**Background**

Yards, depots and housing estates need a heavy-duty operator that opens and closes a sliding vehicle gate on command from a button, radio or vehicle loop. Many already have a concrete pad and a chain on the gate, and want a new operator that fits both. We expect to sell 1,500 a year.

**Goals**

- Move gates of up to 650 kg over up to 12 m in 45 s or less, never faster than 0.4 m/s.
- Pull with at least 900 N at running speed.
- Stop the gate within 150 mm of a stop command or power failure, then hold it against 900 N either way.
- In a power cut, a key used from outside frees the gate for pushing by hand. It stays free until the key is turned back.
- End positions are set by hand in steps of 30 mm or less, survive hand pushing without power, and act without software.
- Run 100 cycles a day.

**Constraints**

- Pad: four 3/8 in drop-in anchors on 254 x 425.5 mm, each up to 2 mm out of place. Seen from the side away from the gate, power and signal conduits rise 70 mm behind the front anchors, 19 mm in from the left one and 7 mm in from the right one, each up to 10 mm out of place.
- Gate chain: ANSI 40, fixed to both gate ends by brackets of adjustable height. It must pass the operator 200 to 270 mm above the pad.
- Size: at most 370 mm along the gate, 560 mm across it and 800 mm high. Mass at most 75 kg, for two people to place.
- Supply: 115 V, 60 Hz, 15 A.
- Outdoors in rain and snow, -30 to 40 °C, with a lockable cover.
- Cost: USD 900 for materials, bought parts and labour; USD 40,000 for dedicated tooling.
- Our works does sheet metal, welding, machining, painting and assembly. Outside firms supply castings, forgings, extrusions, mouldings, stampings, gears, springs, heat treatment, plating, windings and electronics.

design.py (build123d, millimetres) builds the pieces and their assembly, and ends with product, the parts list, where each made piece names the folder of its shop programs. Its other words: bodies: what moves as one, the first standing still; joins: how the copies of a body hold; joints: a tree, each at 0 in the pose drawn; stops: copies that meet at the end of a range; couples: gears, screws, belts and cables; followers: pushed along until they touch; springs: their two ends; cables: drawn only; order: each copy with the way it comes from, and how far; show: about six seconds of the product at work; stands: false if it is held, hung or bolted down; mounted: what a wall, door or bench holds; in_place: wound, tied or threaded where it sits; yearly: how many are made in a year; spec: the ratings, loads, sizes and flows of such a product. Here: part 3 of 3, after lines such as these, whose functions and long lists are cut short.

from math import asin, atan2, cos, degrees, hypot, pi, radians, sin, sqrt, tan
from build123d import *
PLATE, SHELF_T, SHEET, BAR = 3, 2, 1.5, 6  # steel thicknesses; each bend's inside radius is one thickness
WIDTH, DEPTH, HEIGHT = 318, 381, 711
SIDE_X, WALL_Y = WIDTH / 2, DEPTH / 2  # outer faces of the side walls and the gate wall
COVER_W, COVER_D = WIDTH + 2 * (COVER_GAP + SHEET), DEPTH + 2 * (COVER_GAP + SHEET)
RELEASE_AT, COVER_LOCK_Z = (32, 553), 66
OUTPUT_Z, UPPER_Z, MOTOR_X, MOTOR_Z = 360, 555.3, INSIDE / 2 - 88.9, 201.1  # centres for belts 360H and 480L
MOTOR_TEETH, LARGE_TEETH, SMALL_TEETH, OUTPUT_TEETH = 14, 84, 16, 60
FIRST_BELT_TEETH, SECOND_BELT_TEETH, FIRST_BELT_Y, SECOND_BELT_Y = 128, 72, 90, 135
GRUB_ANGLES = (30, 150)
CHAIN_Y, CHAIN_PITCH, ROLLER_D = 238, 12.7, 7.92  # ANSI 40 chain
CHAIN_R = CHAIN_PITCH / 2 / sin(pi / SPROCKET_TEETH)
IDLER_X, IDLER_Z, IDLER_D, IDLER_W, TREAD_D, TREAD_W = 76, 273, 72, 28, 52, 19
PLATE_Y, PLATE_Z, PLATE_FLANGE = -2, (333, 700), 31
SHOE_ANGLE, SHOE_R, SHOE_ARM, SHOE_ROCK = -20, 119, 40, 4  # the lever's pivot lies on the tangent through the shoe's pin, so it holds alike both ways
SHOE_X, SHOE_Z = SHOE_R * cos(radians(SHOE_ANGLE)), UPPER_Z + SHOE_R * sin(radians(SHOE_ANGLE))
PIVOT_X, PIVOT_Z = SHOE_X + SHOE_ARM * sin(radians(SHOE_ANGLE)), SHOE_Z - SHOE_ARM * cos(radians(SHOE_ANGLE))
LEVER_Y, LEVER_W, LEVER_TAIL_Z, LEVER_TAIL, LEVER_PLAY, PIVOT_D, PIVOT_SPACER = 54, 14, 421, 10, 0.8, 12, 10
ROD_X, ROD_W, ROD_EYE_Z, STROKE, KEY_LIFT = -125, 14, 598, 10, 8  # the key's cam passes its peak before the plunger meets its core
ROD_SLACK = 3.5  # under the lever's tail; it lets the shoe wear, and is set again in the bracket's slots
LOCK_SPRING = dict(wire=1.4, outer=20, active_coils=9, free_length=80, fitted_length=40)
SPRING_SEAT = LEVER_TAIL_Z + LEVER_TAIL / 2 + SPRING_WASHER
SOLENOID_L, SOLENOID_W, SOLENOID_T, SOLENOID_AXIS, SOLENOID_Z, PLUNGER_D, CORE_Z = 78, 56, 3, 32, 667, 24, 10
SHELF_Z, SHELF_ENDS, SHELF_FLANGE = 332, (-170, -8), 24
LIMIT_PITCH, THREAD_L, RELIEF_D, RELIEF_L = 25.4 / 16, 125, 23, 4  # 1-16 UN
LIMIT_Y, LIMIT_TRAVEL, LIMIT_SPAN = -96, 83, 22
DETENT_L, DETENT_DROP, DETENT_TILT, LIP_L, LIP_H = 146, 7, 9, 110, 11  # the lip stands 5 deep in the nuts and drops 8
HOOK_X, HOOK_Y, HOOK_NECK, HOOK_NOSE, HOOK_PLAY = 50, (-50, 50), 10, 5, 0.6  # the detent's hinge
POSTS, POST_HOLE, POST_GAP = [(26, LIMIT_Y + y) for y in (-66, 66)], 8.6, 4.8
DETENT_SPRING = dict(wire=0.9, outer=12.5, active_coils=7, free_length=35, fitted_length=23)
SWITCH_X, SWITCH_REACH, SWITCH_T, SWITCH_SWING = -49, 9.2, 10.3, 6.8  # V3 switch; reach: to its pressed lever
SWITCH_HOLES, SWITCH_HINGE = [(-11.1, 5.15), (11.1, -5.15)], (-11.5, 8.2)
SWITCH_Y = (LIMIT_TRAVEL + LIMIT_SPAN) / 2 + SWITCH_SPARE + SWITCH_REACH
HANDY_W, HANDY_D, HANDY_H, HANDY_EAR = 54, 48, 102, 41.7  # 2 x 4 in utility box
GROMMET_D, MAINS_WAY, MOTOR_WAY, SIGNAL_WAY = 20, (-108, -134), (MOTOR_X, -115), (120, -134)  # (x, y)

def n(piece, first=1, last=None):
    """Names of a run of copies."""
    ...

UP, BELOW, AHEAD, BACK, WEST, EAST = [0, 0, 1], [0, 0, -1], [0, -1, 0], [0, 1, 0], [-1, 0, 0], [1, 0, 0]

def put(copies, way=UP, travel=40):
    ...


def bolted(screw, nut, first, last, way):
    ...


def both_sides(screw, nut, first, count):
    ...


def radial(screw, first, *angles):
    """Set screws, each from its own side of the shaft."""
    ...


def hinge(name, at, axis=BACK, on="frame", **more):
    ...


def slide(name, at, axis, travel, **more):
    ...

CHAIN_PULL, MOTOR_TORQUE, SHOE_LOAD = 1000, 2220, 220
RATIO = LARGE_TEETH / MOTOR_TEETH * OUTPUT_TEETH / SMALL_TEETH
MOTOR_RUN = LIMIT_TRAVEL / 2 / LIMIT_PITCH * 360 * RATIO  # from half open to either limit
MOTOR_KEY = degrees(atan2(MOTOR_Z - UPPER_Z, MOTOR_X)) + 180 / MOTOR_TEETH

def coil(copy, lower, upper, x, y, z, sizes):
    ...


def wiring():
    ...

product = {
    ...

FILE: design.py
    "joints": [
        # in service the solenoid frees the drive, and the release key only when the gate is pushed by hand
        hinge("motor", [MOTOR_X, FIRST_BELT_Y, MOTOR_Z], range=[-MOTOR_RUN, MOTOR_RUN], after={"release key": 90}),
        hinge("upper", [0, FIRST_BELT_Y, UPPER_Z]),
        hinge("output", [0, SECOND_BELT_Y, OUTPUT_Z]),
        # the site's chain, which runs from the sprocket under both idlers and turns them, is left out
        *[hinge(f"idler {k}", [x, CHAIN_Y, IDLER_Z]) for k, x in ((1, -IDLER_X), (2, IDLER_X))],
        # while the detent is held down, each nut is also turned by hand to set its limit
        *[slide(f"limit nut {k}", [0, LIMIT_Y, OUTPUT_Z], AHEAD, [-LIMIT_TRAVEL / 2, LIMIT_TRAVEL / 2]) for k in (1, 2)],
        *[hinge(f"limit switch {k}", [SWITCH_X + SWITCH_HINGE[0], LIMIT_Y + s * (SWITCH_Y - SWITCH_HINGE[1]), SHELF_Z], [0, 0, s],
                range=[0, SWITCH_SWING]) for k, s in ((1, 1), (2, -1))],
        hinge("detent", [HOOK_X + SHELF_T / 2, LIMIT_Y, SHELF_Z - SHELF_T], AHEAD, range=[0, DETENT_TILT]),
        hinge("release key", [-SIDE_X, *RELEASE_AT], WEST, range=[0, 90]),
        slide("lock rod", [ROD_X, PLATE_Y + SOLENOID_AXIS, ROD_EYE_Z], UP, [0, STROKE]),
        hinge("lock lever", [PIVOT_X, LEVER_Y, PIVOT_Z], range=[0, degrees((STROKE - ROD_SLACK) / (PIVOT_X - ROD_X))]),
        hinge("lock shoe", [SHOE_X, LEVER_Y, SHOE_Z], on="lock lever", range=[-SHOE_ROCK, 0]),  # it rocks on its pin and beds itself in the groove
        # once its rear lip is over the gate wall, the cover also comes away forward
        slide("cover", [0, 0, HEIGHT], UP, [0, HEIGHT], comes_out=True, holds_by="hand"),
        hinge("cover key", [0, -COVER_D / 2, COVER_LOCK_Z], AHEAD, on="cover", range=[0, 90]),
        hinge("main switch", [MAINS_WAY[0], MAINS_WAY[1] - HANDY_D / 2 - 7.8, SHELF_Z + HANDY_H / 2], EAST, range=[0, 24]),
    ],
    "couples": [
        {"follows": "upper", "drive": "motor", "between": ["Large pulley-1", "Motor pulley-1"], "belt": "First belt-1",
         "ratio": MOTOR_TEETH / LARGE_TEETH},
        {"follows": "output", "drive": "upper", "between": ["Output pulley-1", "Small pulley-1"], "belt": "Second belt-1",
         "ratio": SMALL_TEETH / OUTPUT_TEETH},
        *[{"follows": f"limit nut {k}", "drive": "output", "ratio": LIMIT_PITCH / 360, "between": [f"Limit nut-{k}", "Output shaft-1"]} for k in (1, 2)],
    ],
    "followers": [
        # the solenoid lifts the rod too, for as long as the motor runs
        {"joint": "lock rod", "between": ["Lock rod-1", "Lock cam-1"], "toward": -1},
        {"joint": "lock lever", "between": ["Lock lever-1", "Lock rod-1"], "toward": -1},
        {"joint": "lock shoe", "between": ["Lock shoe-1", "Lock wheel-1"], "toward": -1},
        *[{"joint": f"limit switch {k}", "between": [f"Switch lever-{k}", f"Limit nut-{k}"], "toward": -1} for k in (1, 2)],
    ],
    "stops": [
        {"joint": "detent", "at": 0, "between": ["Detent plate-1", "Limit shelf-1"]},
        {"joint": "detent", "at": DETENT_TILT, "between": ["Detent post-1", "Limit shelf-1"]},
        {"joint": "lock rod", "at": 0, "between": ["Lock rod-1", "Rod guide-1"]},
        {"joint": "lock rod", "at": STROKE, "between": ["Plunger-1", "Solenoid-1"]},
        {"joint": "lock lever", "at": 0, "between": ["Lock shoe-1", "Lock wheel-1"]},
        {"joint": "cover", "at": 0, "between": ["Cover-1", "Frame-1"]},
    ],
    "springs": [
        coil("Lock spring-1", "lock lever", "frame", ROD_X, LEVER_Y, SPRING_SEAT, LOCK_SPRING),
        *[coil(f"Detent spring-{k}", "frame", "detent", *post, SHELF_Z, DETENT_SPRING) for k, post in enumerate(POSTS, 1)],
    ],
    "cables": wiring(),
    "order": [
        {"put": ["Frame-1"]}, put("Motor wall-1", EAST), put("Foot-1", AHEAD), put("Foot-2", BACK), put("Idler bar-1", AHEAD, 400), put("Strike-1", UP, 700),
        put(n("Guard nut", 1, 4), AHEAD),
        {"put": ["Floor pan-1"], "path": [[0, 0, 100], [0, -400, 0]]}, *both_sides("Screw M5", "Nut M5", 1, 2),
        put("Conduit plug-1", WEST), put("Conduit plug-2", EAST),
        put(["Lock barrel-1", "Lock plug-1"], WEST), put("Lock nut-1", EAST), put("Lock cam-1", EAST), put("Screw M4-3", EAST),
        *[step for k in (1, 2) for step in (
            {"group": f"idler {k}", "steps": [
                {"put": [f"Idler-{k}"]}, put([f"Idler bearing outer ring-{k}", f"Idler bearing inner ring-{k}"], BACK), put(f"Circlip-{k}", BACK),
                put(f"Idler bolt-{k}", BACK, 90), put(f"Idler spacer-{k}", AHEAD, 80)]},
            put(f"@idler {k}", BACK), put(f"Idler nut-{k}", AHEAD))],
        put(["Output bearing-1", "Output bearing ring-1"], AHEAD), put(n("Bearing dowel", 1, 2), BACK),
        put(["Upper bearing-1", "Upper bearing ring-1"], AHEAD), *bolted("Bolt M12", "Nut M12", 1, 2, BACK), *bolted("Bolt M10", "Nut M10", 1, 2, BACK),
        {"group": "lock plate", "steps": [  # both shafts and the lock are lined up and set on the bench
            {"put": ["Backplate-1"]}, put("Plate grommet-1", BACK),
            put(["Output bearing-2", "Output bearing ring-2"], BACK), put(n("Bearing dowel", 3, 4), AHEAD),
            put(["Upper bearing-2", "Upper bearing ring-2"], BACK),
            *bolted("Bolt M12", "Nut M12", 3, 4, AHEAD), *bolted("Bolt M10", "Nut M10", 3, 4, AHEAD),
            put("Rod guide-1", BACK), *bolted("Screw M5", "Nut M5", 5, 6, AHEAD),
            put("Lever bracket-1", BACK), *bolted("Carriage bolt", "Nut M6", 1, 4, AHEAD),
            put("Lock rod-1", UP, 80), put("Plunger-1"), put("Spring pin-1", EAST), put("Solenoid-1", UP, 60), put(n("Screw M4", 1, 2), AHEAD),
            put("Output shaft-1", BACK, 200), put("Upper shaft-1", BACK), *radial("Set screw", 3, *[-a for a in GRUB_ANGLES]),
            *radial("Set screw", 7, *[-a for a in GRUB_ANGLES]), put(n("Upper key", 1, 3), EAST), put("Lock wheel-1", BACK, 160),
            put("Lock spring-1", BELOW, 70), put("Spring washer-1", BELOW),
            {"group": "lock lever", "steps": [{"put": ["Lock lever-1"]}, put("Lock shoe-1"), put("Shoe pin-1", BACK)]},
            put("@lock lever", EAST), put("Lever spacer-1", EAST), put("Lever pivot-1", BACK), put("Nut M8-5", AHEAD, 14),
            *radial("Hub screw", 5, 0, 90), put("Large pulley-1", BACK, 130), *radial("Hub screw", 7, 0, 90),
            put("Small pulley-1", BACK, 90), *radial("Set screw", 9, 0, 90),
            put("Output key-2", EAST), put("Output pulley-1", BACK, 170), *radial("Hub screw", 3, 0, 90),
            # both belts are endless: they are looped on here, and tightened in the slots of bearings and motor
            {"put": ["Second belt-1"], "in_place": "wound"},
            {"group": "shroud", "steps": [{"put": ["Sheave shroud-1"]}, put(n("Guard nut", 5, 6), BACK)]},
            put("@shroud", UP, 60), put(n("Screw M5", 20, 21), AHEAD)]},
        put("@lock plate", AHEAD, 460), *both_sides("Carriage bolt", "Nut M6", 5, 3), *bolted("Screw M5", "Nut M5", 15, 15, EAST),
        *radial("Set screw", 1, *GRUB_ANGLES), *radial("Set screw", 5, *GRUB_ANGLES),
        {"group": "motor", "steps": [
            {"put": ["Motor-1", "Motor shaft-1"]}, *radial("Upper key", 4, MOTOR_KEY), put("Motor pulley-1", BACK, 60),
            *radial("Set screw", 11, MOTOR_KEY, MOTOR_KEY + 90)]},
        put("@motor", AHEAD, 320), *bolted("Motor bolt", "Nut M8", 1, 4, EAST),
        {"put": ["First belt-1"], "in_place": "wound"},  # it has hung loose round both shafts since the bench
        put("Limit nut-1", AHEAD, 80), put("Limit nut-2", AHEAD, 60),
        {"group": "shelf", "steps": [
            {"put": ["Limit shelf-1"]}, put(n("Standoff", 1, 4), BELOW), put("Shelf nut-1", EAST), put("Shelf nut-2", WEST),
            put(n("Shelf grommet", 1, 2)), put("Cable gland-2"), put("Locknut-3", BELOW),
            {"put": ["Detent plate-1"], "path": [[0, -HOOK_NOSE, 0], [0, 0, -40]]},
            put(n("Detent spring", 1, 2)), put(n("Detent post", 1, 2), UP, 50), put(n("Nut M5", 16, 17), BELOW),
            *[put([f"Limit switch-{k}", f"Switch lever-{k}"]) for k in (1, 2)], put(n("Switch screw", 1, 4)),
            {"group": "supply box", "steps": [
                {"put": ["Supply box-1"]}, put("Cable gland-1", BELOW), {"put": ["Locknut-2"], "path": [[0, 0, 20], [0, -60, 0]]},
                put("Terminal strip-1", AHEAD, 60), put(n("Strip screw", 1, 2), AHEAD, 60),
                *bolted("Screw M5", "Nut M5", 9, 9, BACK), put("Transformer-1", EAST), put("Locknut-1", WEST, 10)]},
            put("@supply box", BELOW), put("Switch box-1"), put("Grommet-1"), *bolted("Screw M5", "Nut M5", 7, 8, UP),
            {"group": "main switch", "steps": [
                {"put": ["Switch plate-1"]}, put(["Main switch-1", "Main switch lever-1"], BACK), put("Switch nut-1", AHEAD)]},
            put("@main switch", AHEAD), put("Blank plate-1", AHEAD), put(n("Tapping screw", 1, 4), AHEAD)]},
        {"put": ["@shelf"], "path": [[0, 0, -20], [0, -200, 0]]}, put("Carriage bolt-11", WEST),
        {"put": ["Nut M6-11"], "path": [[14, 0, 0], [0, 0, -120], [0, -200, 0]]}, *bolted("Carriage bolt", "Nut M6", 12, 12, EAST),
        put("Shelf screw-1", WEST), put("Shelf screw-2", EAST),
        {"group": "control box", "steps": [
            {"put": ["Control box-1"]}, put(n("Standoff", 5, 11), BACK), put(n("Grommet", 2, 4), BELOW), put("Grommet-5", BACK),
            *bolted("Screw M5", "Nut M5", 10, 10, BACK), put("Lock supply-1", AHEAD, 130),
            put(n("Supply washer", 1, 2), BACK), put(n("Supply screw", 1, 2), BACK),
            put("Control board-1", AHEAD, 130), put(n("Board screw", 1, 7), AHEAD, 130)]},
        put("@control box", AHEAD, 160), *both_sides("Screw M5", "Nut M5", 11, 2),
        put("Control lid-1", AHEAD, 160), put(n("Tapping screw", 5, 6)), put("Tapping screw-7", AHEAD),
        put("Output key-1", EAST), put("Sprocket-1", BACK), *radial("Hub screw", 1, 0, -90),
        put("Guard-1", BACK, 90), put(n("Screw M5", 16, 19), BACK),
        put(n("Anchor washer", 1, 4)), put(n("Anchor bolt", 1, 4)),
        {"group": "cover", "steps": [
            {"put": ["Cover-1"]}, put("Mitre gusset-1", EAST), put("Mitre gusset-2", WEST),
            put(["Lock barrel-2", "Lock plug-2"], AHEAD), put("Lock nut-2", BACK),
            put("Lock cam-2", BACK), put("Screw M4-4", BACK)]},
        put("@cover", UP, HEIGHT),
    ],
    "show": [
        {"move": {"cover": HEIGHT}, "seconds": 1.4}, {"move": {"release key": 90}, "seconds": 1},
        {"move": {"motor": MOTOR_RUN}, "seconds": 3.6, "steady": True},
    ],
    "spec": {
        "size": [503, 330, 721], "grams": 67000, "volts": 115, "watts": 500,
        "work": [{"drive": "motor", "by": "motor", "out": "output", "travel": 2 * MOTOR_RUN / RATIO,
                  "newtons": CHAIN_PULL * CHAIN_R, "rated": MOTOR_TORQUE}],
        "loads": [{"joint": "output", "newton_metres": CHAIN_PULL * CHAIN_R / 1000}, {"on": "Sprocket-1", "newtons": CHAIN_PULL},
                  {"on": "Idler-1", "newtons": 1.4 * CHAIN_PULL, "way": [-0.7, 0, 0.7]},
                  {"on": "Lever pivot-1", "newtons": SHOE_LOAD, "way": EAST}]},
    "stands": False,
    "mounted": [*n("Foot", 1, 2), *n("Anchor bolt", 1, 4)],
}
